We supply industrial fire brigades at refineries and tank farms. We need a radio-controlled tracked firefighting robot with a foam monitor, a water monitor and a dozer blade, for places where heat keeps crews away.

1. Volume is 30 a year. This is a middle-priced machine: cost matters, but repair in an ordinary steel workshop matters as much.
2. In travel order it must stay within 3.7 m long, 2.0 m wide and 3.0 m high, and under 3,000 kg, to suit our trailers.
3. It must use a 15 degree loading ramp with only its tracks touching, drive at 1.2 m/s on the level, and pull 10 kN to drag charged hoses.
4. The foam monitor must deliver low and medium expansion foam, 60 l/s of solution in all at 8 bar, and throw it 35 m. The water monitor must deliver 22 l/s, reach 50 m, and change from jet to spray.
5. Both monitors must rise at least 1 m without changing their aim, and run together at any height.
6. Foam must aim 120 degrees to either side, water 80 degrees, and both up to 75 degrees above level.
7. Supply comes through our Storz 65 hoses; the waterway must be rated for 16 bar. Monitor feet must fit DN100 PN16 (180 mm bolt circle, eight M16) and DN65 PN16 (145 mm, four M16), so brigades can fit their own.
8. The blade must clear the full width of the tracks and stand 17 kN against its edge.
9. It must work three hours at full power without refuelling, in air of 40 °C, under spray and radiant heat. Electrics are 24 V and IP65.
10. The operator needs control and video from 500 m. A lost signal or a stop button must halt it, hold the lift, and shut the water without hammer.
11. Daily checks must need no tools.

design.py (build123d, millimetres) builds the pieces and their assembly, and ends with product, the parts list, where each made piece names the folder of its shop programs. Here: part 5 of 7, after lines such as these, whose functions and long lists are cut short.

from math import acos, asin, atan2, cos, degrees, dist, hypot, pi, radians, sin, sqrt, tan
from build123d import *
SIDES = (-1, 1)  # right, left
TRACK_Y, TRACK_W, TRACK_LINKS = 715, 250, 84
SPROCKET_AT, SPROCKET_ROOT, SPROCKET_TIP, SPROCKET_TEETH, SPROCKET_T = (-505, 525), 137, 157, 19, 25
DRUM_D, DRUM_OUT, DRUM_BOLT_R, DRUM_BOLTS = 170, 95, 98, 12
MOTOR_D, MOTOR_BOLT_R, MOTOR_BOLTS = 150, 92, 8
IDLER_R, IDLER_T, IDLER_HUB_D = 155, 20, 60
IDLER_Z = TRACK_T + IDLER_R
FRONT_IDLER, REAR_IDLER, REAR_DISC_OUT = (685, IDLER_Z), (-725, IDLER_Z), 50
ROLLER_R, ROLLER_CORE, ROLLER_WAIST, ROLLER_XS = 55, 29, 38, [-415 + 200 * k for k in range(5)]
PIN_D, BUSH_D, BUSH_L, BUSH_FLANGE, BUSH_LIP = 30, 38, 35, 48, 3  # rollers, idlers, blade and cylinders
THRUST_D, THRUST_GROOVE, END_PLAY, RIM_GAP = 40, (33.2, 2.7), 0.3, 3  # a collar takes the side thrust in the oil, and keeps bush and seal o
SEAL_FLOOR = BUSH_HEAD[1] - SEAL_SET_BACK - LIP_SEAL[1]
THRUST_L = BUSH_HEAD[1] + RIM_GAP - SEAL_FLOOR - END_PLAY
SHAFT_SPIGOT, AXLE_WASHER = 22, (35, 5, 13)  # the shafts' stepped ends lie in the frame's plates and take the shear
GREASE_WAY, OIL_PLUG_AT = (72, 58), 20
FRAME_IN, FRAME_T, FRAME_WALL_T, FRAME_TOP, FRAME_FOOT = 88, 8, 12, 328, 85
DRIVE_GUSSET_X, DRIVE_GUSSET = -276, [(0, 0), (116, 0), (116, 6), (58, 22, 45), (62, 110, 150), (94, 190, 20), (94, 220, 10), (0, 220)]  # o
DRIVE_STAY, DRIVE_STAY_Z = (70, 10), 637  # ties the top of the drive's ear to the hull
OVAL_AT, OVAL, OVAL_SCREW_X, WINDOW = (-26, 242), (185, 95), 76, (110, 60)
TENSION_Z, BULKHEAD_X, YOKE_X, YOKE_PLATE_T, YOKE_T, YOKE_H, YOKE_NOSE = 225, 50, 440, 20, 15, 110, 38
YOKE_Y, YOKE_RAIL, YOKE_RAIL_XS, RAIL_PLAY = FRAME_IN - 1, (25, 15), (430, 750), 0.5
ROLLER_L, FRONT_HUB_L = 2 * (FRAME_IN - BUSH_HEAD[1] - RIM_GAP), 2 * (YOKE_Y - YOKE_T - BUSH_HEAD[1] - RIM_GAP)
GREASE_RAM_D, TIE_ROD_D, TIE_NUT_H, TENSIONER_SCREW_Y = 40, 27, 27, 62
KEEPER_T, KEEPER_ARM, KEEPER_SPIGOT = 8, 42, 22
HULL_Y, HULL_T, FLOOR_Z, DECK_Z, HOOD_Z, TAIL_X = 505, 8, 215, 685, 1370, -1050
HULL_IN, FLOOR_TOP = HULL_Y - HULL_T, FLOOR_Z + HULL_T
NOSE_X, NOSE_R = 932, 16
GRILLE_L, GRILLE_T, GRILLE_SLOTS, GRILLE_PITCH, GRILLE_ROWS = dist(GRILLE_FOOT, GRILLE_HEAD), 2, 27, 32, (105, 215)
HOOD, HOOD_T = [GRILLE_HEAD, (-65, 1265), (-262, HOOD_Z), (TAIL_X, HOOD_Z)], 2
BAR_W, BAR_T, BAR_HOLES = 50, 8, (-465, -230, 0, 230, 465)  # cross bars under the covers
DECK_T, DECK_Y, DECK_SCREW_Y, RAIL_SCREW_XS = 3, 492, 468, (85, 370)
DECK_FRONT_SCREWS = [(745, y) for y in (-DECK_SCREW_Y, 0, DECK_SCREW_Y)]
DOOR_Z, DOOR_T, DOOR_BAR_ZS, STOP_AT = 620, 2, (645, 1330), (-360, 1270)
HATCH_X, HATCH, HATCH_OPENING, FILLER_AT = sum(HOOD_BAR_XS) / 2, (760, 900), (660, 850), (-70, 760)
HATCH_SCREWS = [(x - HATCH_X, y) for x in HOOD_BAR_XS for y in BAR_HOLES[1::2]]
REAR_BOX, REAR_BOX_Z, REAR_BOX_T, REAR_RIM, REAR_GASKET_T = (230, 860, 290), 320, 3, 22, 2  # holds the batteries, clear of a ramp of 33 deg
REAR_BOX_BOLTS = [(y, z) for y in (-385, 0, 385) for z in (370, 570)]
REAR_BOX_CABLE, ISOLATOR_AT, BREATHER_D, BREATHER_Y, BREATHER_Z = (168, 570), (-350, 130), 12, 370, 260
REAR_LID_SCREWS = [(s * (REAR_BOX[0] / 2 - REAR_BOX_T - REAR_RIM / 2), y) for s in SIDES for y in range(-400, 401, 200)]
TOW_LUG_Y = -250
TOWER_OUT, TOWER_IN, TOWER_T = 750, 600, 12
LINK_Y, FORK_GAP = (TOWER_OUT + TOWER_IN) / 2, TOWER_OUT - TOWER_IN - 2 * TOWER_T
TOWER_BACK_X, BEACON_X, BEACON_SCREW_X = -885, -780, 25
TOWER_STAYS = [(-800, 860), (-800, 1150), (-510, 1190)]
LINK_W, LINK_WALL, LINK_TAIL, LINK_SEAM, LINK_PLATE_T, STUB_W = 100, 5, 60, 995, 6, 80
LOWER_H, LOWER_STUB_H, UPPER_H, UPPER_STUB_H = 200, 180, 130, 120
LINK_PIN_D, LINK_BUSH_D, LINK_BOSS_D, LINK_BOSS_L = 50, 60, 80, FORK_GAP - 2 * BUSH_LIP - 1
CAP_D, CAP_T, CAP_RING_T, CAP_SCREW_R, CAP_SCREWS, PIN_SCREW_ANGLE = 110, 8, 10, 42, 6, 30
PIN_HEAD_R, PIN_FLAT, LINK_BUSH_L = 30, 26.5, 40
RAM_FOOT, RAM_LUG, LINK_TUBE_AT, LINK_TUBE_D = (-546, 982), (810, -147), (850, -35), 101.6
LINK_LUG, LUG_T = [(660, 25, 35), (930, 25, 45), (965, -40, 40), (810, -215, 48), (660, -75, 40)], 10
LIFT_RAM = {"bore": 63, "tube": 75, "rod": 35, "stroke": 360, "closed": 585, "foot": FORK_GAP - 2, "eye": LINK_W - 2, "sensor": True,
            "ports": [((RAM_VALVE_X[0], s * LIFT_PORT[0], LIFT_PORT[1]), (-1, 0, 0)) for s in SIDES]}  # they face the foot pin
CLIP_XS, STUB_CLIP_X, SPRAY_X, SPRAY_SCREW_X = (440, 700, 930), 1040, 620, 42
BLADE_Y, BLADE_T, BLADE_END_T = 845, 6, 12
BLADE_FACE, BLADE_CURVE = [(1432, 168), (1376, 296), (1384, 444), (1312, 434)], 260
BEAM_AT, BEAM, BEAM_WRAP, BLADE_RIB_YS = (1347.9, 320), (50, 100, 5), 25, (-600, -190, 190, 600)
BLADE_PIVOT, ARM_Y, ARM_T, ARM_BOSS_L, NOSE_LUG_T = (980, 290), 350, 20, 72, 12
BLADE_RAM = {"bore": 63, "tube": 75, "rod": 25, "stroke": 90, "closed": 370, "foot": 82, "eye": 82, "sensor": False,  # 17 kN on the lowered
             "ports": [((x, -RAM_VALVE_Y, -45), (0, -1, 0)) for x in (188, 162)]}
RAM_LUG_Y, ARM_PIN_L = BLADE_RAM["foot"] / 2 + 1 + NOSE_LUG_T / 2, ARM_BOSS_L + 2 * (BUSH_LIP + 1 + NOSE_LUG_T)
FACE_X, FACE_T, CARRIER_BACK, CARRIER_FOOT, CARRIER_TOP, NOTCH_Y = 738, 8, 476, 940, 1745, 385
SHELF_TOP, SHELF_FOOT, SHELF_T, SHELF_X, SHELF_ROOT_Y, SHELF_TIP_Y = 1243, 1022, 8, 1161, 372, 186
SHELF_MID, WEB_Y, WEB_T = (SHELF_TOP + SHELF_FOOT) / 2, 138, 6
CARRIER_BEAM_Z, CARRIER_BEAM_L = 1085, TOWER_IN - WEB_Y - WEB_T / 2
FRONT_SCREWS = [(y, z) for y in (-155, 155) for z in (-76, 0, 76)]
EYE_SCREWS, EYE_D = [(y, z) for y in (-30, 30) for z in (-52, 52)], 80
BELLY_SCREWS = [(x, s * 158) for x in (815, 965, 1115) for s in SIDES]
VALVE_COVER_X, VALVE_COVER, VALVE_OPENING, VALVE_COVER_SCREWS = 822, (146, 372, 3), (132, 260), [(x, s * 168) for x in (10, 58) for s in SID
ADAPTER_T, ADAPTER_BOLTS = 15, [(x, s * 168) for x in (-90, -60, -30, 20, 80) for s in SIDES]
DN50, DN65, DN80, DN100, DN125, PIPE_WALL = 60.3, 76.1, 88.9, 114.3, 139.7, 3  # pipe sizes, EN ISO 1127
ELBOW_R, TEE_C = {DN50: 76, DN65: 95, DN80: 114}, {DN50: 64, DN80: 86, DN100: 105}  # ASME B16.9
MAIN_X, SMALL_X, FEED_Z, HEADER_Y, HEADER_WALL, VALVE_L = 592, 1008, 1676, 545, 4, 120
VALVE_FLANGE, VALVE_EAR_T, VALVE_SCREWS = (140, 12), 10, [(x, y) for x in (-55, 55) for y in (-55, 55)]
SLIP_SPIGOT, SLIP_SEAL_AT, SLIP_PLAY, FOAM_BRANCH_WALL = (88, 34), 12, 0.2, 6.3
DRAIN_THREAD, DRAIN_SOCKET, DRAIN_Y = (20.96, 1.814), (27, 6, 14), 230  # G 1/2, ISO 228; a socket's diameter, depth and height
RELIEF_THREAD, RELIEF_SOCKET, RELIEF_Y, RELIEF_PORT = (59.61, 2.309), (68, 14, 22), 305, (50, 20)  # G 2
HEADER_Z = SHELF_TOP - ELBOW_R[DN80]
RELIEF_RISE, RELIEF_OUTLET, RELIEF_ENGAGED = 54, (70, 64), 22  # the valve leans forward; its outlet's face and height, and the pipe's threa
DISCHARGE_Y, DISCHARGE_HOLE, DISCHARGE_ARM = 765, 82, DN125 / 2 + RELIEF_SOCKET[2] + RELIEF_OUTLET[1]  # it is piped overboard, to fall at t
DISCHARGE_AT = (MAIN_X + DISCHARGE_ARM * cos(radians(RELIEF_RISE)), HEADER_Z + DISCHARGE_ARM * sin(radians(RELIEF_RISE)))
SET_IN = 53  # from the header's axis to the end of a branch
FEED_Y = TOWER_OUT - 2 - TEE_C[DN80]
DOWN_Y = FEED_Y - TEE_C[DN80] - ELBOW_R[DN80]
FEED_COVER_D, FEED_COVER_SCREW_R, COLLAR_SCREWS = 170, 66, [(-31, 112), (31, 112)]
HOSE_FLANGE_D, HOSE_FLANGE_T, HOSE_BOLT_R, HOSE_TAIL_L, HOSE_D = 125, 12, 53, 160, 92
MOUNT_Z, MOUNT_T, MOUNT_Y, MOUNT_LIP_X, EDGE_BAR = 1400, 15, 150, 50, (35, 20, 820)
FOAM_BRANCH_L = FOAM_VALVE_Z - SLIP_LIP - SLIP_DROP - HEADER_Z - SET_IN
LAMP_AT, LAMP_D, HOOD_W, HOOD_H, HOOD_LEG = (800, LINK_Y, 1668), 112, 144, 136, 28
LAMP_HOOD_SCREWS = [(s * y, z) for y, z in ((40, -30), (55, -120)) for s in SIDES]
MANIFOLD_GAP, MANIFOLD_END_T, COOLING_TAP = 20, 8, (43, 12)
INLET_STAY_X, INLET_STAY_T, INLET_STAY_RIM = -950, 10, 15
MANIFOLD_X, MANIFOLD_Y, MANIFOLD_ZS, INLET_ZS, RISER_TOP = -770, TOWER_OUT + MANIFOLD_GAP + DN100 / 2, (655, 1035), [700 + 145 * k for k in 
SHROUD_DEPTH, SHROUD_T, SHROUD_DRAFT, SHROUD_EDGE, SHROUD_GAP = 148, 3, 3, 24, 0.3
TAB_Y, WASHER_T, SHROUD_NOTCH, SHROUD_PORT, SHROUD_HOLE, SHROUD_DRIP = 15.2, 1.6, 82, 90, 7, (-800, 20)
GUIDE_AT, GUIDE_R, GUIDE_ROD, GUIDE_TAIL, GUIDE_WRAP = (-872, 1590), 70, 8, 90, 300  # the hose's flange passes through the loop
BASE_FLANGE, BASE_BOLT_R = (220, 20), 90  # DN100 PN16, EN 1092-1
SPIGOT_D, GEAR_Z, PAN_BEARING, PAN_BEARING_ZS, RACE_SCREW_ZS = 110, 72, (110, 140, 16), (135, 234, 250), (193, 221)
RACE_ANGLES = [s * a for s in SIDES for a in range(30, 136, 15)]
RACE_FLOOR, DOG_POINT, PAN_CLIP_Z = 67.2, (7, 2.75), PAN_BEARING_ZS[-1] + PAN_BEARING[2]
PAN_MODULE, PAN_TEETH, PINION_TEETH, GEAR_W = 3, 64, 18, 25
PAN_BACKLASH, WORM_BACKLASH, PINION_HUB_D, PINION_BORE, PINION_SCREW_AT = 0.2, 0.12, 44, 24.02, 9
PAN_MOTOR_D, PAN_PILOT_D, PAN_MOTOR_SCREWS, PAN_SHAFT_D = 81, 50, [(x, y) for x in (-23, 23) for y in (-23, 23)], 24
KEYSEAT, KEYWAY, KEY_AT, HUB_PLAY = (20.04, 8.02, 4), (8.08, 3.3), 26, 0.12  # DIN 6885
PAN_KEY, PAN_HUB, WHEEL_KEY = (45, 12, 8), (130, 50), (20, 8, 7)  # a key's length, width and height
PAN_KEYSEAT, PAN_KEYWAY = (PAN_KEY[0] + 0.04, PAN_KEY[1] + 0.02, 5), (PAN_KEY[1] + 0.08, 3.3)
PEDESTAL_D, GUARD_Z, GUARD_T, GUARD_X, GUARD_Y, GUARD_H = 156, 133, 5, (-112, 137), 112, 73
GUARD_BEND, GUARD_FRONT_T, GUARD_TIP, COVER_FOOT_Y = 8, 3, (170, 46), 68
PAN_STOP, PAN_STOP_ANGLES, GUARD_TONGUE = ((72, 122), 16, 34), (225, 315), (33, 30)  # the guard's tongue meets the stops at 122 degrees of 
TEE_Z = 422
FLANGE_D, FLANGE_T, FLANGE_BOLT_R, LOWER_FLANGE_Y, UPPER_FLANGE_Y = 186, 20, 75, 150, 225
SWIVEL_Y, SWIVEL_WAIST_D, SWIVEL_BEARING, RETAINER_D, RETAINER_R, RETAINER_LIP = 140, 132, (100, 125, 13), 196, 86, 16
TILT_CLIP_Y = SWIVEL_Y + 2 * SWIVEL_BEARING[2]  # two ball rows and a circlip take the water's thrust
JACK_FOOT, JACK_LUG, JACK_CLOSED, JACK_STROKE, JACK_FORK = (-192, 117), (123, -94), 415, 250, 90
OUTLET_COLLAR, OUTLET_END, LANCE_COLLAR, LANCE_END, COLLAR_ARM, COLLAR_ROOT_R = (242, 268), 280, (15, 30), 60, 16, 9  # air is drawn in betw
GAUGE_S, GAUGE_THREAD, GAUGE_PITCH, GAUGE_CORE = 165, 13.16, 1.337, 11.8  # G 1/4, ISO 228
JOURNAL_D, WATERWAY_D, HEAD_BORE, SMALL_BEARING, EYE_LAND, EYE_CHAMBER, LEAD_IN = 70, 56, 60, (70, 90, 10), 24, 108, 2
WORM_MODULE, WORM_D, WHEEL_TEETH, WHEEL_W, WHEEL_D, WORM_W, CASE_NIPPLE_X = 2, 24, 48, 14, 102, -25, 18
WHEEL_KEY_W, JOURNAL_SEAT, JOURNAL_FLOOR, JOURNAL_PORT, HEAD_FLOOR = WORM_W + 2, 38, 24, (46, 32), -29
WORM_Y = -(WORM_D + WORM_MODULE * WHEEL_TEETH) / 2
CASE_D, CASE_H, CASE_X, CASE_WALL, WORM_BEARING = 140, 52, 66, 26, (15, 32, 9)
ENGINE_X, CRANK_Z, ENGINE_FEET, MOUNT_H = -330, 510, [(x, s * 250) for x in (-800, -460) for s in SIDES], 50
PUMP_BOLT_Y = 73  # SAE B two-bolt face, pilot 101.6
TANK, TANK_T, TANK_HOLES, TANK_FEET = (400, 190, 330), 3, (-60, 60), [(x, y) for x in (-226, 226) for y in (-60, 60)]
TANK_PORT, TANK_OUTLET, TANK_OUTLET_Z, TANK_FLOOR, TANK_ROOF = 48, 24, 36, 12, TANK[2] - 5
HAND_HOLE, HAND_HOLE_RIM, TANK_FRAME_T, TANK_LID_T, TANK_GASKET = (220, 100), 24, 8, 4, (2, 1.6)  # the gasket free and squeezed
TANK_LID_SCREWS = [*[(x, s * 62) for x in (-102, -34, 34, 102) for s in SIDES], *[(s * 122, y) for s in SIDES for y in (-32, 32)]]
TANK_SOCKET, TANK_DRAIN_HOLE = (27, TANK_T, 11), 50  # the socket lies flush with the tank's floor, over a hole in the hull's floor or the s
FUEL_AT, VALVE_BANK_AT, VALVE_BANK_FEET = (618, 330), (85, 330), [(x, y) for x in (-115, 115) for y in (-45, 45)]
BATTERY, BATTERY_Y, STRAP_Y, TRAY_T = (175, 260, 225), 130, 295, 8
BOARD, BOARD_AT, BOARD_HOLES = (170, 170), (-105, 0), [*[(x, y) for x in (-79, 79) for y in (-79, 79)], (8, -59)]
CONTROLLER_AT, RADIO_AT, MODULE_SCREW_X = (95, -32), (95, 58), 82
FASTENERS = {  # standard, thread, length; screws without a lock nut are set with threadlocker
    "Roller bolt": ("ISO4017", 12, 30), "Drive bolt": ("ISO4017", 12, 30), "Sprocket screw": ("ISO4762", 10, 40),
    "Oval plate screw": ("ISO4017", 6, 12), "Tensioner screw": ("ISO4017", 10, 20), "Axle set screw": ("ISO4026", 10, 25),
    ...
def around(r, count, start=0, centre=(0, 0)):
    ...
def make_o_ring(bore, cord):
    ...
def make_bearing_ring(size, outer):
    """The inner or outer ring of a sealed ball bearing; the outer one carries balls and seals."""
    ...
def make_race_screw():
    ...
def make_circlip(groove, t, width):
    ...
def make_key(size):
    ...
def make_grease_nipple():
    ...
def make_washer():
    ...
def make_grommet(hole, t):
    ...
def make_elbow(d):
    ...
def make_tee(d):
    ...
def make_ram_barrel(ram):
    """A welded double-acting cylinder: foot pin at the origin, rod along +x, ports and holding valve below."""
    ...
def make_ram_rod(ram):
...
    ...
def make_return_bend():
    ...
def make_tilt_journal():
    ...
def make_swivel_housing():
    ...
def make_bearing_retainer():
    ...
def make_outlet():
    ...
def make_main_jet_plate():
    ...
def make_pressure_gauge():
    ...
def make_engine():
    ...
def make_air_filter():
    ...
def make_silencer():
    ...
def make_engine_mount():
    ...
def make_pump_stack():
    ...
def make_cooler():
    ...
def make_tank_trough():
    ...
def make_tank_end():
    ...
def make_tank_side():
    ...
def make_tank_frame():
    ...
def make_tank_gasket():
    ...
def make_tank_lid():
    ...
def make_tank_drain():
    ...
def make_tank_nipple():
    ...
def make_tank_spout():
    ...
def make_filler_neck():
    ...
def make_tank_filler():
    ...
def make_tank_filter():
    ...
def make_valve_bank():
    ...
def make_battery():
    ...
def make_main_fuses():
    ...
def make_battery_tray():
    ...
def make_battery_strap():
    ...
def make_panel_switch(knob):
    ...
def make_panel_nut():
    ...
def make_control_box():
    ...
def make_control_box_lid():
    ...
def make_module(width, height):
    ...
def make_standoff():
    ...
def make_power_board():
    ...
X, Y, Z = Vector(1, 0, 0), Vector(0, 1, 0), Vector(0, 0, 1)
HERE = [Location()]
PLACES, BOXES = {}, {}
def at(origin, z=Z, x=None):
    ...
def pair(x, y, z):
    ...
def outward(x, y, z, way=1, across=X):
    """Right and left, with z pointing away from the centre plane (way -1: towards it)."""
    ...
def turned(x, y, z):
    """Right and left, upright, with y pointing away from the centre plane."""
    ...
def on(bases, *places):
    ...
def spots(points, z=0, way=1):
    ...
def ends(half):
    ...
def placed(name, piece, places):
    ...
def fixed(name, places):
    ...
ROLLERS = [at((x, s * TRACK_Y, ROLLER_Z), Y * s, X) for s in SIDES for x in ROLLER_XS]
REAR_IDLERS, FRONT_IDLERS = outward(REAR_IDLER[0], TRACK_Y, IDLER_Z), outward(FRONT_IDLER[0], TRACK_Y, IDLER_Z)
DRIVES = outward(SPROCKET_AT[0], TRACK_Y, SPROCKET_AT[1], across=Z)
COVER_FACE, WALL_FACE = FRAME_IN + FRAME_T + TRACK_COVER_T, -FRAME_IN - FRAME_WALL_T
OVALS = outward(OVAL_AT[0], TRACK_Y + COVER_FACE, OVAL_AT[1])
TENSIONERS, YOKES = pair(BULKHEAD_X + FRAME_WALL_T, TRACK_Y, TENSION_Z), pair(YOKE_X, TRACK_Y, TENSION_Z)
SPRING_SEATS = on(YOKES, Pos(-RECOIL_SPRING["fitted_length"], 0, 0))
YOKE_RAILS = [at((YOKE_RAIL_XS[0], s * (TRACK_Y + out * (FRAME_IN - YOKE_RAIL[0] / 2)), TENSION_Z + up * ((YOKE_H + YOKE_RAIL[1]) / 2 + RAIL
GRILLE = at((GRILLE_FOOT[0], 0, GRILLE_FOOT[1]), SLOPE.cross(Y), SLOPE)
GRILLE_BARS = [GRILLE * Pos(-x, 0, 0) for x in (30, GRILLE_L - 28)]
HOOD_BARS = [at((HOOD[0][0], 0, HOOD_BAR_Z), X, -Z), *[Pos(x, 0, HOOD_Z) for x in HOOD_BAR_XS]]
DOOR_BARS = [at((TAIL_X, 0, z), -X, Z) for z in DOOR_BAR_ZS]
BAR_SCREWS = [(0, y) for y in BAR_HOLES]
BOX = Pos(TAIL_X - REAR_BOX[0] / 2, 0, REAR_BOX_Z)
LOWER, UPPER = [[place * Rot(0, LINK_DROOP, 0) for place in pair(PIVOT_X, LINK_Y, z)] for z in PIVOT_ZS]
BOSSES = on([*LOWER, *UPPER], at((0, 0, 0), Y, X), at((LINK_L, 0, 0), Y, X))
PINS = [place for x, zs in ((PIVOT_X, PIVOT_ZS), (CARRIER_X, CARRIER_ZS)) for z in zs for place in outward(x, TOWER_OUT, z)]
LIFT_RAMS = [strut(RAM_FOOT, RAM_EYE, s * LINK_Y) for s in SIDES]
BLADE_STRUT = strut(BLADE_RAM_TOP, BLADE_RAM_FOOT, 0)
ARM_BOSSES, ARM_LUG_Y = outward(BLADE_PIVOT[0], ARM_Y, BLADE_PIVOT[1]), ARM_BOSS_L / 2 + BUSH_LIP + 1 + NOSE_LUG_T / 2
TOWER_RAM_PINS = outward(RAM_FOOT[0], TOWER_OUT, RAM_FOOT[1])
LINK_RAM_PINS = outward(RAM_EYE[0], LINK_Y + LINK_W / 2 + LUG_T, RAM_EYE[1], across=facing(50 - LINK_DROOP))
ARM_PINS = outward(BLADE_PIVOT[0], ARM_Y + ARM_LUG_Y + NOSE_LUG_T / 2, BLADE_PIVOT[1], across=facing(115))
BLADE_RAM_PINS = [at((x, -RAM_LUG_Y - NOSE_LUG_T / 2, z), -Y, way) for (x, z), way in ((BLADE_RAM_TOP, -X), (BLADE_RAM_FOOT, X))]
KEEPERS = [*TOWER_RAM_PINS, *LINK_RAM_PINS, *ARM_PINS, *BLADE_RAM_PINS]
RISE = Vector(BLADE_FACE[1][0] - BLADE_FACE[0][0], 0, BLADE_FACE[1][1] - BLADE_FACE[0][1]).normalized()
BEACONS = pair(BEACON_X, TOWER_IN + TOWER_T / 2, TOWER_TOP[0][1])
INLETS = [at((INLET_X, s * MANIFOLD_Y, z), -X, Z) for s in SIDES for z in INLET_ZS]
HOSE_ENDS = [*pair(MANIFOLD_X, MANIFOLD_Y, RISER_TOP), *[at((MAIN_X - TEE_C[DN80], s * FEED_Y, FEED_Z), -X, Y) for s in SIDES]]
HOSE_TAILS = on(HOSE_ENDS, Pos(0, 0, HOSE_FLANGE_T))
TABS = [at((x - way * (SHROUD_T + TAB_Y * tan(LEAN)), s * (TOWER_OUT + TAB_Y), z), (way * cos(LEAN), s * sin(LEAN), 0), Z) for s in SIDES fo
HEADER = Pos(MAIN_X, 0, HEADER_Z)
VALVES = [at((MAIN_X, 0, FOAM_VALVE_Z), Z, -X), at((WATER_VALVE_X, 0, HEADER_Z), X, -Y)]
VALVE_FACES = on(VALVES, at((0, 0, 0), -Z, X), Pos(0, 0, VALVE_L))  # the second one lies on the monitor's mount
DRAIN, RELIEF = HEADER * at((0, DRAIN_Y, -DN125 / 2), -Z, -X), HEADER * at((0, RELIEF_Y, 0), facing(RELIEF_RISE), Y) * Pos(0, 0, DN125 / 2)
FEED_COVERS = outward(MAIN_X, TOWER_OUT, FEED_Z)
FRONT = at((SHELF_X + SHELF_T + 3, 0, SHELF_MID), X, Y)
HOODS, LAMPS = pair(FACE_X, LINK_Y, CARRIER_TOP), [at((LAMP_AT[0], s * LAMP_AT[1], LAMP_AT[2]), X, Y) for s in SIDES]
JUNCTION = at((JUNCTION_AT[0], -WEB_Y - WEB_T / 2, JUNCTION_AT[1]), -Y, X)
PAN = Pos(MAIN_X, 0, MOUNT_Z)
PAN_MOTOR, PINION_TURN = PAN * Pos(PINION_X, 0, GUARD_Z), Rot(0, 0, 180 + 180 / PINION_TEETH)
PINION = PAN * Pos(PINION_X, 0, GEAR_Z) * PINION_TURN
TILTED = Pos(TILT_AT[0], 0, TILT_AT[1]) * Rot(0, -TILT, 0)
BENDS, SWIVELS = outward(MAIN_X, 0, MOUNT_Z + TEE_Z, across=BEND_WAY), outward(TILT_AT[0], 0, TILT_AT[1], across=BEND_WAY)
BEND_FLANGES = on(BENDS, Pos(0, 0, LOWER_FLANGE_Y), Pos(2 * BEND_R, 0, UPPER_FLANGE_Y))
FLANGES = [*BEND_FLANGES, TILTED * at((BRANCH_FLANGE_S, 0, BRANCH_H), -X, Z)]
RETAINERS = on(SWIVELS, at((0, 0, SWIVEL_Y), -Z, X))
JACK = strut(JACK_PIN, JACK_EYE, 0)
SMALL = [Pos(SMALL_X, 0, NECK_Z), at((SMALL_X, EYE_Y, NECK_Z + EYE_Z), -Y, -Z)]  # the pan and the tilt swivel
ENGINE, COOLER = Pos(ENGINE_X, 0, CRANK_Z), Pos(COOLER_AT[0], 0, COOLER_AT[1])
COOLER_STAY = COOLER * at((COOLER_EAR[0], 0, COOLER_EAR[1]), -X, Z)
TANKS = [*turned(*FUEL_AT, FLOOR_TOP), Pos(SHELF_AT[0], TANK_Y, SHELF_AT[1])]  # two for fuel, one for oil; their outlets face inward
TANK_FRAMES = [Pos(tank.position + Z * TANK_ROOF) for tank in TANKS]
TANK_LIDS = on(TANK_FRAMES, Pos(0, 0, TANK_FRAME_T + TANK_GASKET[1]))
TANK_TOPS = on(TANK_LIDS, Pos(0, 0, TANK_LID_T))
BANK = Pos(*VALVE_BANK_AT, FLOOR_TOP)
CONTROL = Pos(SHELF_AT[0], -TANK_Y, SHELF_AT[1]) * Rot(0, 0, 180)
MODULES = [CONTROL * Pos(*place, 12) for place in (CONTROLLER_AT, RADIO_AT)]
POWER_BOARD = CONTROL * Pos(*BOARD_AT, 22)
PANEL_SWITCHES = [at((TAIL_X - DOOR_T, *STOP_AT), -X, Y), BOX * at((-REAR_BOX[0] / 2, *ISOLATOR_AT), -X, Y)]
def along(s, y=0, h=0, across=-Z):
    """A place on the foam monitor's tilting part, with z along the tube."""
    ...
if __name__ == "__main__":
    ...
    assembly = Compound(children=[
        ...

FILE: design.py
        *placed("Tow lug", make_tow_lug(), [Pos(0, TOW_LUG_Y, 0), *[at((TAIL_X + NOSE_X, s * (HULL_IN - NOSE_LUG_T / 2), 0), Z, -X) for s in SIDES]]),  # Tow lug
        *placed("Arm lug", make_arm_lug(), on(pair(0, ARM_Y, 0), *pair(0, ARM_LUG_Y, 0))),  # Arm lug
        *placed("Nose lug", make_nose_lug(), pair(0, RAM_LUG_Y, 0)),  # Nose lug
        *placed("Tower stay", make_tower_stay(), [Pos(x, s * (TOWER_IN + HULL_Y) / 2, z) for s in SIDES for x, z in TOWER_STAYS]),  # Tower stay
        *placed("Tower wall", make_tower_wall(), pair(0, TOWER_IN + TOWER_T / 2, 0)),  # Tower wall
        *placed("Tower back", make_tower_back(), pair(TOWER_BACK_X + 5, LINK_Y, 0)),  # Tower back
        *placed("Tower cheek", make_tower_cheek(), pair(0, TOWER_OUT - TOWER_T / 2, 0)),  # Tower cheek
        *placed("Cap ring", make_cap_ring(), PINS),  # Cap ring
        *placed("Frame wall", make_frame_wall(), pair(0, TRACK_Y - FRAME_IN - FRAME_WALL_T / 2, 0)),  # Frame wall
        *placed("Frame bulkhead", make_frame_bulkhead(), pair(BULKHEAD_X, TRACK_Y, TENSION_Z)),  # Frame bulkhead
        *placed("Frame cheek", make_frame_cheek(), pair(0, TRACK_Y + FRAME_IN + FRAME_T / 2, 0)),  # Frame cheek
        *placed("Frame lid", make_frame_lid(), pair(0, TRACK_Y + 1, FRAME_TOP)),  # Frame lid
        *placed("Drive gusset", make_drive_gusset(), [at((DRIVE_GUSSET_X, s * (TRACK_Y - FRAME_IN), FRAME_TOP + FRAME_T), Z, X * s) for s in SIDES]),  # Drive gusset
        *placed("Drive stay", make_drive_stay(), outward(SPROCKET_AT[0], HULL_Y, DRIVE_STAY_Z)),  # Drive stay
        *placed("Yoke rail", make_yoke_rail(), YOKE_RAILS),  # Yoke rail
        *placed("Tensioner body", make_tensioner_body(), SPRING_SEATS),  # Tensioner body
        *fixed("Tensioner screw", on(TENSIONERS, *[at((-FRAME_WALL_T, s * TENSIONER_SCREW_Y, 0), -X) for s in SIDES])),  # Tensioner screw
        *placed("Recoil spring", make_recoil_spring(), on(SPRING_SEATS, at((0, 0, 0), X))),  # Recoil spring
        *placed("Tensioner rod", make_tensioner_rod(), TENSIONERS),  # Tensioner rod
        *placed("Yoke plate", make_yoke_plate(), YOKES),  # Yoke plate
        *placed("Yoke cheek", make_yoke_cheek(), on(pair(FRONT_IDLER[0], TRACK_Y, IDLER_Z), *pair(0, YOKE_Y - YOKE_T / 2, 0))),  # Yoke cheek
        *placed("Tensioner nut", make_tensioner_nut(), on(YOKES, at((YOKE_PLATE_T, 0, 0), X))),  # Tensioner nut
        *placed("Front hub", make_front_hub(), FRONT_IDLERS),  # Front hub
        *placed("Rear hub", make_rear_hub(), REAR_IDLERS),  # Rear hub
        *placed("Idler disc", make_idler_disc(), [*on(FRONT_IDLERS, Pos(0, 0, -IDLER_T / 2)), *on(REAR_IDLERS, *[Pos(0, 0, s * REAR_DISC_OUT - IDLER_T / 2) for s in SIDES])]),  # Idler disc
        *placed("Front axle", make_front_axle(), FRONT_IDLERS),  # Front axle
        *fixed("Axle set screw", on(PLACES["Yoke cheek"], at((PIN_D / 2 + 25, 0, 0), X))),  # Axle set screw
        *placed("Rear axle", make_rear_axle(), REAR_IDLERS),  # Rear axle
        *placed("Roller", make_roller(), ROLLERS),  # Roller
        *placed("Roller shaft", make_roller_shaft(), ROLLERS),  # Roller shaft
        *placed("Bush", make_bush(), [*on(ROLLERS, *ends(ROLLER_L / 2)), *on(FRONT_IDLERS, *ends(FRONT_HUB_L / 2)), *on(REAR_IDLERS, *ends(ROLLER_L / 2))]),  # Bush
        *placed("Lip seal", make_lip_seal(), on(PLACES["Bush"], Pos(0, 0, SEAL_FLOOR))),  # Lip seal
        *placed("Thrust collar", make_thrust_collar(), on(PLACES["Lip seal"], Pos(0, 0, END_PLAY))),  # Thrust collar
        *placed("Collar seal", make_o_ring(PIN_D, 2), on(PLACES["Thrust collar"], Pos(0, 0, THRUST_L / 2))),  # Collar seal
        *placed("Oil plug", make_oil_plug(), [*on(ROLLERS, at((ROLLER_CORE, 0, 0), X)), *on([*FRONT_IDLERS, *REAR_IDLERS], at((IDLER_HUB_D / 2, 0, OIL_PLUG_AT), X))]),  # Oil plug
        *placed("Axle washer", make_axle_washer(), on([*ROLLERS, *REAR_IDLERS], at((0, 0, WALL_FACE), -Z))),  # Axle washer
        *fixed("Roller bolt", [*on(PLACES["Axle washer"], Pos(0, 0, AXLE_WASHER[1])), *on(ROLLERS, Pos(0, 0, COVER_FACE))]),  # Roller bolt
        *placed("Drive motor", make_drive_motor(), DRIVES),  # Drive motor
        *placed("Drive drum", make_drive_drum(), DRIVES),  # Drive drum
        *fixed("Drive bolt", on(DRIVES, *spots(around(MOTOR_BOLT_R, MOTOR_BOLTS, 22.5), WALL_FACE, -1))),  # Drive bolt
        *placed("Sprocket", make_sprocket(), DRIVES),  # Sprocket
        *fixed("Sprocket screw", on(DRIVES, *spots(around(DRUM_BOLT_R, DRUM_BOLTS), SPROCKET_T / 2))),  # Sprocket screw
        *placed("Track", make_track(), pair(0, TRACK_Y, 0)),  # Track
        *placed("Right track cover", make_right_track_cover(), [Pos(0, -TRACK_Y, 0)]),  # Right track cover
        *placed("Left track cover", make_left_track_cover(), [Pos(0, TRACK_Y, 0)]),  # Left track cover
        *placed("Oval plate", make_oval_plate(), OVALS),  # Oval plate
        *fixed("Oval plate screw", on(OVALS, *spots(around(OVAL_SCREW_X, 2), 2))),  # Oval plate screw
        *placed("Engine mount", make_engine_mount(), spots(ENGINE_FEET, FLOOR_TOP)),  # Engine mount
        *fixed("Mount nut", spots(ENGINE_FEET, FLOOR_Z, -1)),  # Mount nut
        *placed("Engine", make_engine(), [ENGINE]),  # Engine
        *placed("Air filter", make_air_filter(), [ENGINE]),  # Air filter
        *placed("Silencer", make_silencer(), [ENGINE]),  # Silencer
        *fixed("Engine bolt", spots(ENGINE_FEET, FLOOR_TOP + MOUNT_H + 10)),  # Engine bolt
        *placed("Pump stack", make_pump_stack(), [ENGINE]),  # Pump stack
        *fixed("Pump bolt", [ENGINE * at((16, s * PUMP_BOLT_Y, 0), X, Z) for s in SIDES]),  # Pump bolt
        *placed("Cooler", make_cooler(), [COOLER]),  # Cooler
        *fixed("Cooler screw", on([COOLER, COOLER_STAY], *pair(0, BAR_HOLES[-1], 6))),  # Cooler screw
        *placed("Tank trough", make_tank_trough(), TANKS),  # Tank trough
        *placed("Tank end", make_tank_end(), on(TANKS, Location(), Rot(0, 0, 180))),  # Tank end
        *placed("Tank side", make_tank_side(), TANKS),  # Tank side
        *placed("Tank nipple", make_tank_nipple(), on(TANKS, at((0, 6 - TANK[1] / 2 - TANK_T, TANK_OUTLET_Z), -Y))),  # Tank nipple
        *placed("Tank socket", make_weld_socket(TANK_SOCKET, DRAIN_THREAD), on(TANKS, at((0, 0, TANK_FLOOR), -Z))),  # Tank socket
        *placed("Tank drain", make_tank_drain(), on(PLACES["Tank socket"], Pos(0, 0, TANK_SOCKET[2]))),  # Tank drain
        *placed("Tank frame", make_tank_frame(), TANK_FRAMES),  # Tank frame
        *placed("Tank gasket", make_tank_gasket(), on(TANK_FRAMES, Pos(0, 0, TANK_FRAME_T))),  # Tank gasket
        *placed("Tank lid", make_tank_lid(), TANK_LIDS),  # Tank lid
        *fixed("Tank lid screw", on(TANK_TOPS, *spots(TANK_LID_SCREWS))),  # Tank lid screw
        *placed("Tank filler", make_tank_filler(), on(TANK_TOPS[::2], Pos(TANK_HOLES[0], 0, 0))),  # Tank filler
        *placed("Tank spout", make_tank_spout(), [TANK_TOPS[1] * Pos(TANK_HOLES[0], 0, 0)]),  # Tank spout
        *placed("Filler neck", make_filler_neck(), [at((FILLER_AT[0], HULL_Y, FILLER_AT[1]), Y, Z)]),  # Filler neck
        *placed("Tank filter", make_tank_filter(), on(TANK_TOPS, Pos(TANK_HOLES[1], 0, 0))),  # Tank filter
        *fixed("Tank screw", on(TANKS[2:], *spots(TANK_FEET, TANK_T))),  # Tank screw
        *fixed("Tank nut", on(TANKS[:2], *spots(TANK_FEET, TANK_T))),  # Tank nut
        *fixed("Fuel tank screw", on(TANKS[:2], *spots(TANK_FEET, -HULL_T, -1))),  # Fuel tank screw
        *placed("Valve bank", make_valve_bank(), [BANK]),  # Valve bank
        *fixed("Valve bank screw", on([BANK], *spots(VALVE_BANK_FEET, 10))),  # Valve bank screw
        *placed("Control box", make_control_box(), [CONTROL]),  # Control box
        *fixed("Control box screw", on([CONTROL], *spots(TANK_FEET, 3))),  # Control box screw
        *placed("Controller", make_module(90, 45), MODULES[:1]),  # Controller
        *placed("Radio receiver", make_module(56, 32), MODULES[1:]),  # Radio receiver
        *fixed("Module screw", on(MODULES, *spots(around(MODULE_SCREW_X, 2), 4))),  # Module screw
        *placed("Standoff", make_standoff(), on([POWER_BOARD], *spots(BOARD_HOLES, -10))),  # Standoff
        *placed("Power board", make_power_board(), [POWER_BOARD]),  # Power board
        *fixed("Board screw", on([POWER_BOARD], *spots(BOARD_HOLES, 1.6))),  # Board screw
        *placed("Control box lid", make_control_box_lid(), [CONTROL]),  # Control box lid
        *placed("Rear box", make_rear_box(), [BOX]),  # Rear box
        *placed("Rear box front", make_rear_box_front(), [Pos(TAIL_X, 0, 0)]),  # Rear box front
        *placed("Rear box end", make_rear_box_end(), on([BOX], *pair(0, (REAR_BOX[1] - REAR_BOX_T) / 2, 0))),  # Rear box end
        *placed("Rear box rail", make_rear_box_rail(), [BOX * Pos(0, 0, REAR_BOX[2])]),  # Rear box rail
        *placed("Rear box gasket", make_rear_box_gasket(), PLACES["Rear box rail"]),  # Rear box gasket
        *placed("Breather", make_breather(), on([BOX], at((REAR_BOX_T - REAR_BOX[0] / 2, 0, BREATHER_Z), -X), *spots(around(BREATHER_Y, 2, 90), REAR_BOX_T, -1))),  # Breather
        *fixed("Rear box bolt", [at((TAIL_X - REAR_BOX_T, y, z), -X) for y, z in REAR_BOX_BOLTS]),  # Rear box bolt
        *placed("Battery", make_battery(), on([BOX], *pair(0, BATTERY_Y, REAR_BOX_T))),  # Battery
        *placed("Main fuses", make_main_fuses(), [BOX * Pos(60, BATTERY_Y + 100, REAR_BOX_T + BATTERY[2] - 17)]),  # Main fuses
        *placed("Battery tray", make_battery_tray(), [BOX * Pos(0, 0, REAR_BOX_T)]),  # Battery tray
        *placed("Battery strap", make_battery_strap(), [BOX * Pos(0, 0, REAR_BOX_T + TRAY_T)]),  # Battery strap
        *fixed("Strap screw", on([BOX], *pair(0, STRAP_Y, REAR_BOX_T + TRAY_T + 3))),  # Strap screw
        *placed("Rear box lid", make_rear_box_lid(), [BOX * Pos(0, 0, REAR_BOX[2] + REAR_GASKET_T)]),  # Rear box lid
        *fixed("Rear lid screw", on(PLACES["Rear box lid"], *spots(REAR_LID_SCREWS, 2))),  # Rear lid screw
        *placed("Stop button", make_panel_switch(40), PANEL_SWITCHES[:1]),  # Stop button
        *placed("Isolator", make_panel_switch(56), PANEL_SWITCHES[1:]),  # Isolator
        *placed("Panel nut", make_panel_nut(), [place * at((0, 0, -t), -Z) for place, t in zip(PANEL_SWITCHES, (DOOR_T, REAR_BOX_T))]),  # Panel nut
        *placed("Deck", make_deck(), [Pos(0, 0, DECK_Z)]),  # Deck
        *fixed("Deck screw", spots([*DECK_FRONT_SCREWS, *[(x, s * DECK_SCREW_Y) for x in RAIL_SCREW_XS for s in SIDES]], DECK_Z + DECK_T)),  # Deck screw
        *placed("Grille", make_grille(), [GRILLE]),  # Grille
        *fixed("Grille screw", on(GRILLE_BARS, *spots(BAR_SCREWS, GRILLE_T))),  # Grille screw
        *placed("Hood", make_hood(), HERE),  # Hood
        *fixed("Hood screw", [*on(HOOD_BARS[:1], *spots(BAR_SCREWS, HOOD_T)), *on(HOOD_BARS[1:], *spots(BAR_SCREWS[::4], HOOD_T))]),  # Hood screw
        *placed("Hatch", make_hatch(), [Pos(HATCH_X, 0, HOOD_Z + HOOD_T)]),  # Hatch
        *placed("Thumb screw", make_thumb_screw(), on(PLACES["Hatch"], *spots(HATCH_SCREWS, HOOD_T))),  # Thumb screw
        *placed("Rear door", make_rear_door(), [Pos(TAIL_X, 0, 0)]),  # Rear door
        *fixed("Door screw", on(DOOR_BARS, *spots(BAR_SCREWS, DOOR_T))),  # Door screw
        *placed("Beacon foot", make_beacon_foot(), BEACONS[:1]),  # Beacon foot
        *placed("Beacon", make_beacon(), BEACONS[:1]),  # Beacon
        *placed("Aerial foot", make_beacon_foot(), BEACONS[1:]),  # Aerial foot
        *placed("Aerial", make_aerial(), BEACONS[1:]),  # Aerial
        *fixed("Beacon screw", on(BEACONS, *spots(around(BEACON_SCREW_X, 2), 4))),  # Beacon screw
        *placed("Manifold", make_manifold(), pair(MANIFOLD_X, MANIFOLD_Y, MANIFOLD_ZS[0])),  # Manifold
        *placed("Manifold end", make_manifold_end(), turned(MANIFOLD_X, MANIFOLD_Y, MANIFOLD_ZS[0] - MANIFOLD_END_T)),  # Manifold end
        *placed("Drain valve", make_drain_valve(), on(PLACES["Manifold end"], at((0, 0, 0), -Z))),  # Drain valve
        *placed("Manifold top", make_manifold_top(), turned(MANIFOLD_X, MANIFOLD_Y, MANIFOLD_ZS[1])),  # Manifold top
        *placed("Inlet stay", make_inlet_stay(), turned(INLET_STAY_X, MANIFOLD_Y, INLET_ZS[1])),  # Inlet stay
        *placed("Inlet nipple", make_inlet_nipple(), INLETS),  # Inlet nipple
        *placed("Inlet coupling", make_inlet_coupling(), INLETS),  # Inlet coupling
        *placed("Inlet cap", make_inlet_cap(), INLETS),  # Inlet cap
        *placed("Riser", make_riser(), pair(MANIFOLD_X, MANIFOLD_Y, MANIFOLD_ZS[1] + MANIFOLD_END_T)),  # Riser
        *placed("Cooling nipple", make_cooling_nipple(), on(PLACES["Riser"], at((-DN65 / 2, 0, COOLING_TAP[0]), -X))),  # Cooling nipple
        *placed("Hose flange", make_hose_flange(), HOSE_ENDS),  # Hose flange
        *placed("Hose tail", make_hose_tail(), HOSE_TAILS),  # Hose tail
        *fixed("Hose bolt", on(HOSE_TAILS, *spots(around(HOSE_BOLT_R, 6, 30), HOSE_FLANGE_T))),  # Hose bolt
        *placed("Shroud tab", make_shroud_tab(), TABS),  # Shroud tab
        *placed("Right shroud", make_right_shroud(), [Pos(0, -TOWER_OUT - SHROUD_GAP, 0)]),  # Right shroud
        *placed("Left shroud", make_left_shroud(), [Pos(0, TOWER_OUT + SHROUD_GAP, 0)]),  # Left shroud
        *placed("Shroud washer", make_washer(), on(TABS, Pos(0, 0, SHROUD_T))),  # Shroud washer
        *fixed("Shroud screw", on(TABS, Pos(0, 0, SHROUD_T + WASHER_T))),  # Shroud screw
        *placed("Hose guide", make_hose_guide(), [at((GUIDE_AT[0], s * (TOWER_OUT + GUIDE_ROD / 2 + GUIDE_R), GUIDE_AT[1]), Z * -s, X) for s in SIDES]),  # Hose guide

        *placed("Guide gusset", make_guide_gusset(), pair(GUIDE_AT[0] + 112, TOWER_OUT + 3, GUIDE_AT[1] - GUIDE_ROD / 2)),  # Guide gusset
        *placed("Lower link", make_lower_link(), LOWER),  # Lower link
        *placed("Upper link", make_upper_link(), UPPER),  # Upper link
        *placed("Lower stub", make_lower_stub(), LOWER),  # Lower stub
        *placed("Upper stub", make_upper_stub(), UPPER),  # Upper stub
        *placed("Lower link plate", make_lower_link_plate(), on(LOWER, Pos(-LINK_TAIL - LINK_PLATE_T, 0, 0), Pos(LINK_SEAM, 0, 0))),  # Lower link plate
        *placed("Upper link plate", make_upper_link_plate(), on(UPPER, Pos(-LINK_TAIL - LINK_PLATE_T, 0, 0), Pos(LINK_SEAM, 0, 0))),  # Upper link plate
        *placed("Link boss", make_link_boss(), BOSSES),  # Link boss
        *placed("Link bush", make_link_bush(), on(BOSSES, *ends(LINK_BOSS_L / 2))),  # Link bush
        *placed("Link lug", make_link_lug(), on(LOWER, *pair(0, (LINK_W + LUG_T) / 2, 0))),  # Link lug
        *placed("Link cross tube", make_link_cross_tube(), [LOWER[0] * at((LINK_TUBE_AT[0], LINK_W / 2 + LUG_T, LINK_TUBE_AT[1]), Y)]),  # Link cross tube
        *placed("Link pin", make_link_pin(), PINS),  # Link pin
        *fixed("Pin set screw", on(PINS, Rot(0, 0, PIN_SCREW_ANGLE) * at((PIN_HEAD_R + FASTENERS["Pin set screw"][2], 0, CAP_RING_T / 2), X))),  # Pin set screw
        *placed("Pin cap", make_pin_cap(), on(PINS, Pos(0, 0, CAP_RING_T))),  # Pin cap
        *fixed("Cap screw", on(PINS, *spots(around(CAP_SCREW_R, CAP_SCREWS), CAP_RING_T + CAP_T))),  # Cap screw
        *placed("Grease nipple", make_grease_nipple(), [*on(PINS, Pos(0, 0, CAP_RING_T)), *on(ARM_PINS, Pos(0, 0, KEEPER_T + 3)), *on(SMALL, at((CASE_NIPPLE_X, WORM_Y - CASE_WALL, WORM_W), -Y))]),  # Grease nipple
        *placed("Lift barrel", make_ram_barrel(LIFT_RAM), [barrel for barrel, _ in LIFT_RAMS]),  # Lift barrel
        *placed("Lift rod", make_ram_rod(LIFT_RAM), [eye for _, eye in LIFT_RAMS]),  # Lift rod
        *placed("Tower ram pin", make_tower_ram_pin(), TOWER_RAM_PINS),  # Tower ram pin
        *placed("Link ram pin", make_link_ram_pin(), LINK_RAM_PINS),  # Link ram pin
        *placed("Keeper", make_keeper(), KEEPERS),  # Keeper
        *fixed("Keeper screw", on(KEEPERS, Pos(KEEPER_ARM, 0, KEEPER_T))),  # Keeper screw
        *placed("Harness clip", make_harness_clip(), on(LOWER[:1], *[Pos(x, 0, LOWER_H / 2) for x in CLIP_XS], Pos(STUB_CLIP_X, 0, LOWER_STUB_H / 2))),  # Harness clip
        *fixed("Clip screw", on(PLACES["Harness clip"], Pos(0, 0, 3))),  # Clip screw
        *placed("Spray valve", make_spray_valve(), on(UPPER, Pos(SPRAY_X, 0, UPPER_H / 2))),  # Spray valve
        *placed("Spray head", make_spray_head(), PLACES["Spray valve"]),  # Spray head
        *fixed("Spray head screw", on(PLACES["Spray valve"], *spots(around(SPRAY_SCREW_X, 2), 5))),  # Spray head screw
        *placed("Mouldboard", make_mouldboard(), HERE),  # Mouldboard
        *placed("Cutting edge", make_cutting_edge(), [at(Vector(BLADE_FACE[0][0], 0, BLADE_FACE[0][1]) - RISE * 22, RISE.cross(Y), RISE)]),  # Cutting edge
        *placed("Blade end", make_blade_end(), pair(0, BLADE_Y - BLADE_END_T / 2, 0)),  # Blade end
        *placed("Blade beam", make_blade_beam(), [Pos(BEAM_AT[0], 0, BEAM_AT[1])]),  # Blade beam
        *placed("Blade rib", make_blade_rib(), [Pos(0, y, 0) for y in BLADE_RIB_YS]),  # Blade rib
        *placed("Blade arm", make_blade_arm(), pair(0, ARM_Y, 0)),  # Blade arm
        *placed("Arm boss", make_arm_boss(), ARM_BOSSES),  # Arm boss
        *placed("Arm bush", make_arm_bush(), on(ARM_BOSSES, *ends(ARM_BOSS_L / 2))),  # Arm bush
        *placed("Blade lug", make_blade_lug(), pair(0, RAM_LUG_Y, 0)),  # Blade lug
        *placed("Arm pin", make_arm_pin(), ARM_PINS),  # Arm pin
        *placed("Blade barrel", make_ram_barrel(BLADE_RAM), BLADE_STRUT[:1]),  # Blade barrel
        *placed("Blade rod", make_ram_rod(BLADE_RAM), BLADE_STRUT[1:]),  # Blade rod
        *placed("Blade ram pin", make_blade_ram_pin(), BLADE_RAM_PINS),  # Blade ram pin
        *placed("Carrier face", make_carrier_face(), [Pos(FACE_X, 0, 0)]),  # Carrier face
        *placed("Right carrier cheek", make_right_carrier_cheek(), [Pos(0, TOWER_T / 2 - TOWER_OUT, 0)]),  # Right carrier cheek
        *placed("Left carrier cheek", make_left_carrier_cheek(), [Pos(0, TOWER_OUT - TOWER_T / 2, 0)]),  # Left carrier cheek
        *placed("Carrier wall", make_carrier_wall(), pair(0, TOWER_IN + TOWER_T / 2, 0)),  # Carrier wall
        *placed("Edge bar", make_edge_bar(), pair(CARRIER_BACK - EDGE_BAR[0] / 2, TOWER_OUT - 2, CARRIER_FOOT)),  # Edge bar
        *placed("Carrier rib", make_carrier_rib(), pair(0, WEB_Y, 0)),  # Carrier rib
        *placed("Carrier beam", make_carrier_beam(), pair(FACE_X - FACE_T - BEAM[0] / 2, TOWER_IN - CARRIER_BEAM_L / 2, CARRIER_BEAM_Z)),  # Carrier beam
        *placed("Monitor mount", make_monitor_mount(), [PAN]),  # Monitor mount
        *placed("Mount lip", make_mount_lip(), on([PAN], *pair(MOUNT_LIP_X, MOUNT_Y - WEB_T / 2, -MOUNT_T))),  # Mount lip
        *placed("Platform top", make_platform_top(), [Pos(0, 0, SHELF_TOP)]),  # Platform top
        *placed("Platform bottom", make_platform_bottom(), [Pos(0, 0, SHELF_FOOT)]),  # Platform bottom
        *placed("Platform web", make_platform_web(), pair((FACE_X + SHELF_X) / 2, WEB_Y, SHELF_MID)),  # Platform web
        *placed("Platform end", make_platform_end(), [Pos(SHELF_X, 0, SHELF_MID)]),  # Platform end
        *placed("Front plate", make_front_plate(), [Pos(SHELF_X + SHELF_T, 0, SHELF_MID)]),  # Front plate
        *fixed("Front plate screw", on([FRONT], *spots(FRONT_SCREWS))),  # Front plate screw
        *placed("Flame detector", make_flame_detector(), [Pos(SHELF_X, 0, SHELF_MID)]),  # Flame detector
        *fixed("Detector screw", on([FRONT], *spots(EYE_SCREWS))),  # Detector screw
        *placed("Belly cover", make_belly_cover(), [Pos(0, 0, SHELF_FOOT)]),  # Belly cover
        *fixed("Belly screw", spots(BELLY_SCREWS, SHELF_FOOT - 2, -1)),  # Belly screw
        *fixed("Belly nut", spots(BELLY_SCREWS, SHELF_FOOT + SHELF_T)),  # Belly nut
        *placed("Valve cover", make_valve_cover(), [Pos(VALVE_COVER_X, 0, SHELF_TOP)]),  # Valve cover
        *fixed("Valve cover screw", on(PLACES["Valve cover"], *spots(VALVE_COVER_SCREWS, VALVE_COVER[2]))),  # Valve cover screw
        *placed("Adapter plate", make_adapter_plate(), [Pos(SMALL_X, 0, SHELF_TOP)]),  # Adapter plate
        *fixed("Adapter bolt", on(PLACES["Adapter plate"], *spots(ADAPTER_BOLTS, ADAPTER_T))),  # Adapter bolt
        *fixed("Adapter nut", on(PLACES["Adapter plate"], *spots(ADAPTER_BOLTS, -SHELF_T, -1))),  # Adapter nut
        *placed("Header", make_header(), [HEADER]),  # Header
        *placed("Header end", make_header_end(), outward(MAIN_X, HEADER_Y, HEADER_Z)),  # Header end
        *placed("Down pipe", make_down_pipe(), on([HEADER], *pair(0, DOWN_Y, SET_IN))),  # Down pipe
        *placed("Foam branch", make_foam_branch(), [HEADER * Pos(0, 0, SET_IN)]),  # Foam branch
        *placed("Water branch", make_water_branch(), [HEADER * at((SET_IN, 0, 0), X)]),  # Water branch
        *placed("Valve body", make_valve_body(), VALVES),  # Valve body
        *placed("Valve ball", make_valve_ball(), VALVES),  # Valve ball
        *placed("Slip flange", make_slip_flange(), VALVE_FACES[:1]),  # Slip flange
        *placed("Slip seal", make_o_ring(83, 3), on(PLACES["Foam branch"], Pos(0, 0, FOAM_BRANCH_L - SLIP_SEAL_AT))),  # Slip seal
        *placed("Valve flange", make_valve_flange(), VALVE_FACES[2:]),  # Valve flange
        *fixed("Valve screw", on(VALVE_FACES, *spots(VALVE_SCREWS, -VALVE_EAR_T, -1))),  # Valve screw
        *placed("Drain socket", make_weld_socket(DRAIN_SOCKET, DRAIN_THREAD), [DRAIN]),  # Drain socket
        *placed("Drain cock", make_drain_cock(), [DRAIN * Pos(0, 0, DRAIN_SOCKET[2])]),  # Drain cock
        *placed("Relief socket", make_weld_socket(RELIEF_SOCKET, RELIEF_THREAD), [RELIEF]),  # Relief socket
        *placed("Relief valve", make_relief_valve(), [RELIEF * Pos(0, 0, RELIEF_SOCKET[2])]),  # Relief valve
        *placed("Discharge pipe", make_discharge_pipe(), on(PLACES["Relief valve"], at((RELIEF_OUTLET[0] - RELIEF_ENGAGED, 0, RELIEF_OUTLET[1]), -X))),  # Discharge pipe
        *placed("Discharge elbow", make_elbow(DN65), [at((DISCHARGE_AT[0], DISCHARGE_Y, DISCHARGE_AT[1]), Y, -Z)]),  # Discharge elbow
        *placed("Discharge grommet", make_grommet(DISCHARGE_HOLE, TOWER_T), [at((DISCHARGE_AT[0], TOWER_OUT - TOWER_T, DISCHARGE_AT[1]), Y)]),  # Discharge grommet
        *placed("Feed elbow", make_elbow(DN80), [*[at((MAIN_X, s * DOWN_Y, FEED_Z - ELBOW_R[DN80]), Z, Y * s) for s in SIDES], at((SMALL_X - ELBOW_R[DN80], 0, HEADER_Z), X, Z)]),  # Feed elbow
        *placed("Feed tee", make_tee(DN80), [at((MAIN_X, s * FEED_Y, FEED_Z), Z, -X) for s in SIDES]),  # Feed tee
        *placed("Pipe collar", make_pipe_collar(), pair(MAIN_X, TOWER_OUT - TOWER_T - 4, FEED_Z)),  # Pipe collar
        *fixed("Collar screw", [at((MAIN_X + x, s * TOWER_OUT, FEED_Z + z), Y * s) for s in SIDES for x, z in COLLAR_SCREWS]),  # Collar screw
        *placed("Feed plug", make_feed_plug(), outward(MAIN_X, FEED_Y + TEE_C[DN80] - 8, FEED_Z)),  # Feed plug
        *placed("Feed cover", make_feed_cover(), FEED_COVERS),  # Feed cover
        *fixed("Feed cover screw", on(FEED_COVERS, *spots(around(FEED_COVER_SCREW_R, 6), 8))),  # Feed cover screw
        *placed("Lamp hood", make_lamp_hood(), HOODS),  # Lamp hood
        *placed("Lamp hood back", make_lamp_hood_back(), HOODS),  # Lamp hood back
        *fixed("Lamp hood screw", on(HOODS, *[at((3, y, z), X) for y, z in LAMP_HOOD_SCREWS])),  # Lamp hood screw
        *placed("Lamp", make_lamp(), LAMPS),  # Lamp
        *placed("Lamp glass", make_lamp_glass(), LAMPS),  # Lamp glass
        *fixed("Lamp bolt", pair(LAMP_AT[0] - 20, LAMP_AT[1], CARRIER_TOP)),  # Lamp bolt
        *placed("Junction box", make_junction_box(), [JUNCTION]),  # Junction box
        *fixed("Junction screw", on([JUNCTION], *spots(around(82, 2), 4))),  # Junction screw
        *placed("Base flange", make_base_flange(), [PAN]),  # Base flange
        *placed("Pan spigot", make_pan_spigot(), [PAN]),  # Pan spigot
        *placed("Pan stop", make_pan_stop(), [PAN * Rot(0, 0, a) * Pos(0, 0, BASE_FLANGE[1]) for a in PAN_STOP_ANGLES]),  # Pan stop
        *fixed("Base bolt", on([PAN], *spots(around(BASE_BOLT_R, 8, 22.5), BASE_FLANGE[1]))),  # Base bolt
        *placed("Pan key", make_key(PAN_KEY), [PAN * Pos(SPIGOT_D / 2 - PAN_KEYSEAT[2], 0, GEAR_Z + KEY_AT)]),  # Pan key
        *placed("Key", make_key(WHEEL_KEY), on(SMALL, Pos(JOURNAL_D / 2 - KEYSEAT[2], 0, WHEEL_KEY_W))),  # Key
        *placed("Pan gear", make_pan_gear(), [PAN * Pos(0, 0, GEAR_Z)]),  # Pan gear
        *placed("Gear spacer", make_gear_spacer(), [PAN * Pos(0, 0, GEAR_Z + PAN_HUB[1])]),  # Gear spacer
        *placed("Pan bearing inner", make_bearing_ring(PAN_BEARING, False), [PAN * Pos(0, 0, z) for z in PAN_BEARING_ZS]),  # Pan bearing inner
        *placed("Pan bearing outer", make_bearing_ring(PAN_BEARING, True), PLACES["Pan bearing inner"]),  # Pan bearing outer
        *placed("Bearing spacer", make_bearing_spacer(), [PAN * Pos(0, 0, PAN_BEARING_ZS[0] + PAN_BEARING[2])]),  # Bearing spacer
        *placed("Race sleeve", make_race_sleeve(), [PAN]),  # Race sleeve
        *placed("Pan circlip", make_circlip(106, 4, 9.6), [PAN * Pos(0, 0, PAN_CLIP_Z)]),  # Pan circlip
        *placed("Pedestal", make_pedestal(), [PAN]),  # Pedestal
        *placed("Race screw", make_race_screw(), [PAN * Rot(0, 0, a) * at((RACE_FLOOR + 12, 0, z), X) for z in RACE_SCREW_ZS for a in RACE_ANGLES]),  # Race screw
        *placed("Gear guard", make_gear_guard(), [PAN * Pos(0, 0, GUARD_Z)]),  # Gear guard
        *placed("Guard front", make_guard_front(), PLACES["Gear guard"]),  # Guard front
        *placed("Pan motor", make_pan_motor(), [PAN_MOTOR]),  # Pan motor
        *placed("Pan motor shaft", make_pan_motor_shaft(), [PAN_MOTOR * PINION_TURN]),  # Pan motor shaft
        *fixed("Pan motor screw", on([PAN_MOTOR], *spots(PAN_MOTOR_SCREWS, -GUARD_T, -1))),  # Pan motor screw
        *placed("Pan pinion", make_pan_pinion(), [PINION]),  # Pan pinion
        *fixed("Pinion set screw", [PINION * at((PAN_SHAFT_D / 2 + 3 + 8, 0, GEAR_W + PINION_SCREW_AT), X)]),  # Pinion set screw
        *placed("Motor cover", make_motor_cover(), [PAN_MOTOR]),  # Motor cover
        *placed("Motor cover top", make_motor_cover_top(), [PAN_MOTOR * Pos(0, 0, 255)]),  # Motor cover top
        *placed("Motor cover foot", make_motor_cover_foot(), on([PAN_MOTOR], *pair(0, COVER_FOOT_Y, 0))),  # Motor cover foot
        *fixed("Motor cover screw", on([PAN_MOTOR], *pair(0, COVER_FOOT_Y, 3))),  # Motor cover screw
        *placed("Jack bracket", make_jack_bracket(), on([PAN], *pair(0, JACK_FORK / 2 + 3, 0))),  # Jack bracket
        *placed("Jack body", make_jack_body(), JACK[:1]),  # Jack body
        *placed("Jack rod", make_jack_rod(), JACK[1:]),  # Jack rod
        *placed("Jack foot sleeve", make_jack_foot_sleeve(), [JACK[0] * at((0, 0, 0), Y)]),  # Jack foot sleeve
        *placed("Jack eye sleeve", make_jack_eye_sleeve(), [JACK[1] * at((0, 0, 0), Y)]),  # Jack eye sleeve
        *fixed("Jack foot bolt", [JACK[0] * at((0, -JACK_FORK / 2 - 6, 0), -Y)]),  # Jack foot bolt
        *fixed("Jack eye bolt", [JACK[1] * at((0, -20, 0), -Y)]),  # Jack eye bolt
        *fixed("Jack nut", [JACK[0] * at((0, JACK_FORK / 2 + 6, 0), Y), JACK[1] * at((0, 20, 0), Y)]),  # Jack nut
        *placed("Monitor tee", make_tee(DN100), [PAN * at((0, 0, TEE_Z), X, -Z), TILTED]),  # Monitor tee
        *placed("Neck flange", make_neck_flange(), on(BENDS, at((0, 0, LOWER_FLANGE_Y), -Z, X))),  # Neck flange
        *placed("Pipe flange", make_pipe_flange(), FLANGES),  # Pipe flange
        *fixed("Flange screw", on(BEND_FLANGES, *spots(around(FLANGE_BOLT_R, 8, 22.5), FLANGE_T))),  # Flange screw
        *placed("Return bend", make_return_bend(), BENDS),  # Return bend
        *placed("Swivel housing", make_swivel_housing(), on(SWIVELS, at((0, 0, UPPER_FLANGE_Y), -Z, X))),  # Swivel housing
        *placed("Tilt bearing inner", make_bearing_ring(SWIVEL_BEARING, False), on(SWIVELS, Pos(0, 0, SWIVEL_Y), Pos(0, 0, SWIVEL_Y + SWIVEL_BEARING[2]))),  # Tilt bearing inner
        *placed("Tilt bearing outer", make_bearing_ring(SWIVEL_BEARING, True), PLACES["Tilt bearing inner"]),  # Tilt bearing outer
        *placed("Tilt circlip", make_circlip(96.5, 3, 9), on(SWIVELS, Pos(0, 0, TILT_CLIP_Y))),  # Tilt circlip
        *placed("Bearing retainer", make_bearing_retainer(), RETAINERS),  # Bearing retainer
        *fixed("Retainer screw", on(RETAINERS, *spots(around(RETAINER_R, 8), 8))),  # Retainer screw
        *placed("Tilt journal", make_tilt_journal(), SWIVELS),  # Tilt journal
        *placed("Outlet", make_outlet(), [along(0)]),  # Outlet
        *placed("Main jet plate", make_main_jet_plate(), [along(OUTLET_END)]),  # Main jet plate
        *placed("Jack lug", make_jack_lug(), on([TILTED], *pair(0, 16, 0))),  # Jack lug
        *placed("Pressure gauge", make_pressure_gauge(), [TILTED * at((GAUGE_S, -DN100 / 2, 0), -Y, X)]),  # Pressure gauge
